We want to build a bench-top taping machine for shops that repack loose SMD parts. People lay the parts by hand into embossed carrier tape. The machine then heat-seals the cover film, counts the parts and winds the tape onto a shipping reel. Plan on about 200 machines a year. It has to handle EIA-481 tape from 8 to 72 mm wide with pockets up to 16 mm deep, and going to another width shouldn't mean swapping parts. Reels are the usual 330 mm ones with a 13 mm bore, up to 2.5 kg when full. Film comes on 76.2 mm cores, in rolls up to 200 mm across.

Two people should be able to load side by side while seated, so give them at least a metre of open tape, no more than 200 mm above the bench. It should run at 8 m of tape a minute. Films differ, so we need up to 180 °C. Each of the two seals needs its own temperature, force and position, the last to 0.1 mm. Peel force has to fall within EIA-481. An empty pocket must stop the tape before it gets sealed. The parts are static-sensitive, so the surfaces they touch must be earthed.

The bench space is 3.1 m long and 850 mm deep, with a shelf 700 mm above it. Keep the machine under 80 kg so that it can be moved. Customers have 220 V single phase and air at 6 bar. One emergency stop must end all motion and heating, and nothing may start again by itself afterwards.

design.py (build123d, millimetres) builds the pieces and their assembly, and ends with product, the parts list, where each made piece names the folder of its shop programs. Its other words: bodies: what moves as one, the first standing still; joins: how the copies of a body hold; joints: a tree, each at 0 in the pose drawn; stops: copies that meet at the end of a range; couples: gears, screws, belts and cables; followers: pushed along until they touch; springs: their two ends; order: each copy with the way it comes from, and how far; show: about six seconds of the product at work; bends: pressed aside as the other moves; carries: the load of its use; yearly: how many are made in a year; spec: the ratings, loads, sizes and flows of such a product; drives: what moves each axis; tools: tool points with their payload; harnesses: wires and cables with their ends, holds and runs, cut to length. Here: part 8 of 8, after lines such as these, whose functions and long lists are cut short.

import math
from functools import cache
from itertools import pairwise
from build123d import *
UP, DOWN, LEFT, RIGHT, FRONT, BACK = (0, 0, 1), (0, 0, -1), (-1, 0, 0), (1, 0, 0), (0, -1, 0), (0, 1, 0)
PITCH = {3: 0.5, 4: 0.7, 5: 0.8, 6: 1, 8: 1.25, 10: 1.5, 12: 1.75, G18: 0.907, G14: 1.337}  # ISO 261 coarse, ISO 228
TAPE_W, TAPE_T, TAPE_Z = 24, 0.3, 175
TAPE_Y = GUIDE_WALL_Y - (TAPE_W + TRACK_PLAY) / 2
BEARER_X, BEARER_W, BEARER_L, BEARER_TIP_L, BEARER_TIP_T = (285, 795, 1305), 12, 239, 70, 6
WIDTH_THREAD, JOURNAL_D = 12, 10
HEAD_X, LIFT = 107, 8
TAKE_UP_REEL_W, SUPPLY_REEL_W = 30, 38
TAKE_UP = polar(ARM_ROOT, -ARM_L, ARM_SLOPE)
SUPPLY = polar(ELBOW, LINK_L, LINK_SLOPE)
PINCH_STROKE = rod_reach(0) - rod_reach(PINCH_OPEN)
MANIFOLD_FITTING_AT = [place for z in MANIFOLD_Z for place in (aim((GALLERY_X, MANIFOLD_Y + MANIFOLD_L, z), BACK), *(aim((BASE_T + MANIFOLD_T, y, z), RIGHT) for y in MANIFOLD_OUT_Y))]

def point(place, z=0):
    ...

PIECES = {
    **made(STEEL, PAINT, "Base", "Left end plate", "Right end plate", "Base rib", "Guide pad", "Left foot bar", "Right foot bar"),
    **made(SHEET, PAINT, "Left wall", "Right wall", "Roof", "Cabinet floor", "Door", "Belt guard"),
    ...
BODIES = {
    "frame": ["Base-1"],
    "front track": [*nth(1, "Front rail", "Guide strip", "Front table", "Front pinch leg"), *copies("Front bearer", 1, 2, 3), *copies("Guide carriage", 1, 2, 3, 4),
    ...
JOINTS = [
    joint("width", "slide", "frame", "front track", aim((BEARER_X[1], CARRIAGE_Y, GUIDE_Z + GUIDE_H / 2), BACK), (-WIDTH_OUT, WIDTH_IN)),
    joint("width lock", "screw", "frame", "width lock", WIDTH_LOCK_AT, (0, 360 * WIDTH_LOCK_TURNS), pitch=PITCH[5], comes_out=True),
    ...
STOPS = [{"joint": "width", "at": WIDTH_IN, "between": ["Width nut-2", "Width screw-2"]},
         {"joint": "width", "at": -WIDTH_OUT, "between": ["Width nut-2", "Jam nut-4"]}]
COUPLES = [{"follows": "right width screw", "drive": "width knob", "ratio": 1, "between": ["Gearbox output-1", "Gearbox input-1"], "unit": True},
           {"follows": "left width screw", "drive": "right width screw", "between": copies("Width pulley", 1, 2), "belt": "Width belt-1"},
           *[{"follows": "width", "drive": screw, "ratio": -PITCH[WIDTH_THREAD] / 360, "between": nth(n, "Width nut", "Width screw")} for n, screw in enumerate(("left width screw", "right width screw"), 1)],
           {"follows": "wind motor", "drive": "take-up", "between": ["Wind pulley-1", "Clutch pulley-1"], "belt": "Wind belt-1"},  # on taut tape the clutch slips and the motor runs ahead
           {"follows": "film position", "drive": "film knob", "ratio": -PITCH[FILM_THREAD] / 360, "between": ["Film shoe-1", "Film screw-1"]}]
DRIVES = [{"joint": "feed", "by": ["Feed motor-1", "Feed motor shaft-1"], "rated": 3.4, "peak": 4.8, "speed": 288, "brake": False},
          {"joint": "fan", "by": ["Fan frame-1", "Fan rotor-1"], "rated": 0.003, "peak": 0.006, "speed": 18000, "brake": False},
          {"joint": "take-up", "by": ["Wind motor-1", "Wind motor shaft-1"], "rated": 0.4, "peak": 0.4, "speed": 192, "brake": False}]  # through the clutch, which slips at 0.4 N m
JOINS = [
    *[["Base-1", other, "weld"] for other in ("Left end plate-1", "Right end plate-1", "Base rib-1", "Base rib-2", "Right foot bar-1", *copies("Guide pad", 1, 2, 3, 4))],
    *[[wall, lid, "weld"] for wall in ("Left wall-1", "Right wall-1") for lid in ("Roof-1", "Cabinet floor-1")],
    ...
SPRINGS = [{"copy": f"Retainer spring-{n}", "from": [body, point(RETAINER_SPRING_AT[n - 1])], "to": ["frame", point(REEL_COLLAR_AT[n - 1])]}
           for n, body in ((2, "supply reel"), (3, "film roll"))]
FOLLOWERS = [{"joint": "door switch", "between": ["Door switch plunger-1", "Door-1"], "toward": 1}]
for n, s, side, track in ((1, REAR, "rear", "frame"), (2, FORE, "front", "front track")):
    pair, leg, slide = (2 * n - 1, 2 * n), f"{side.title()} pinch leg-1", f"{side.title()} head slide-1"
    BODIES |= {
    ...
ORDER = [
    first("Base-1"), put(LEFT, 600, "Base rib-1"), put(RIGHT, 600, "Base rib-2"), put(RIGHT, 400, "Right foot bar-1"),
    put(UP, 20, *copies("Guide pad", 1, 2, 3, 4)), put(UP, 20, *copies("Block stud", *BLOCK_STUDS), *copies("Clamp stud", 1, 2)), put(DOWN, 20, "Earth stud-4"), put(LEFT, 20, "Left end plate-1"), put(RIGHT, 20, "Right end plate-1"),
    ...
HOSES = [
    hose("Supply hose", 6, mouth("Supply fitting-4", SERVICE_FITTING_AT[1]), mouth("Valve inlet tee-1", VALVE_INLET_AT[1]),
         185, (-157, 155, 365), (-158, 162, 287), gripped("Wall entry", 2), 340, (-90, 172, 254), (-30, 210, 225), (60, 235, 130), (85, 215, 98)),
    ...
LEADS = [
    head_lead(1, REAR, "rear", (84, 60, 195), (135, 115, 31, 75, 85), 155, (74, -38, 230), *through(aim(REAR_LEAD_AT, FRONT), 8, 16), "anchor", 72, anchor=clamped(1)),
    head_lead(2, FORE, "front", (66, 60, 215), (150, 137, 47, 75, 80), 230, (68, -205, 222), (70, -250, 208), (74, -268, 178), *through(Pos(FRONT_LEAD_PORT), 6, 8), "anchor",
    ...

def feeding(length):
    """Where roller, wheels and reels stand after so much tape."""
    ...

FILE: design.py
product = {
    "name": "Semi-automatic SMD carrier tape taping machine",
    "yearly": 200,
    "pieces": PIECES,
    "bodies": BODIES,
    "joins": JOINS,
    "joints": JOINTS,
    "stops": STOPS,
    "couples": COUPLES,
    "followers": FOLLOWERS,
    "springs": SPRINGS,
    "drives": DRIVES,
    "tools": [{"on": "Take-up spindle-1", "at": [TAKE_UP[0], TAPE_Y, TAKE_UP[1]], "payload_kg": 3}],
    "carries": [{"on": ["Front table-1"], "newtons": 100}],
    "bends": [["Cover film-1", "Film shoe-1"], ["Cover film-1", "Film cheek-1"]],
    "harnesses": HOSES + LEADS,
    "order": ORDER,
    "show": [{"move": {"heater switch": 90, "rear pinch rod": PINCH_STROKE, "front pinch rod": PINCH_STROKE}, "seconds": 0.7},
             {"move": {"rear seal": LIFT, "front seal": LIFT}, "seconds": 0.5},
             {"move": feeding(480), "seconds": 3.2, "steady": True},
             {"move": {"rear seal": 0, "front seal": 0, "rear pinch rod": 0, "front pinch rod": 0, "width lock": 180}, "seconds": 0.6},
             {"move": {"width knob": 360 * 32 / PITCH[WIDTH_THREAD]}, "seconds": 1.5}],
    "spec": {
        "grams": 70000,
        "volts": 220, "watts": 350, "bar": 6, "range_c": [20, 200],
        "work": [{"drive": f"{side} seal", "by": "fluid", "out": f"{side} seal", "travel": LIFT, "newtons": 30, "rated": 45} for side in ("rear", "front")],
        "hot": {"Cartridge heater-1": 200, "Cartridge heater-2": 200},
        "flows": [{"of": "air", "bar": 6, "in": point(MANIFOLD_FITTING_AT[k], -4.5), "out": point(MANIFOLD_FITTING_AT[k + 2], -4.5), "bore": 2} for k in (0, 3)],
        "mates": [["Rear rail-1", "tape track 24"], ["Take-up spindle-1", "reel arbor"], ["Supply axle-1", "reel arbor"],
                  ["Carrier tape-1", "tape 24", [BEARER_X[1], TAPE_Y, TAPE_Z + TAPE_T], list(UP)],
                  ["Supply reel-1", "reel 330", [SUPPLY[0], TAPE_Y + SUPPLY_REEL_W / 2, SUPPLY[1]], list(BACK)]],
    },
}
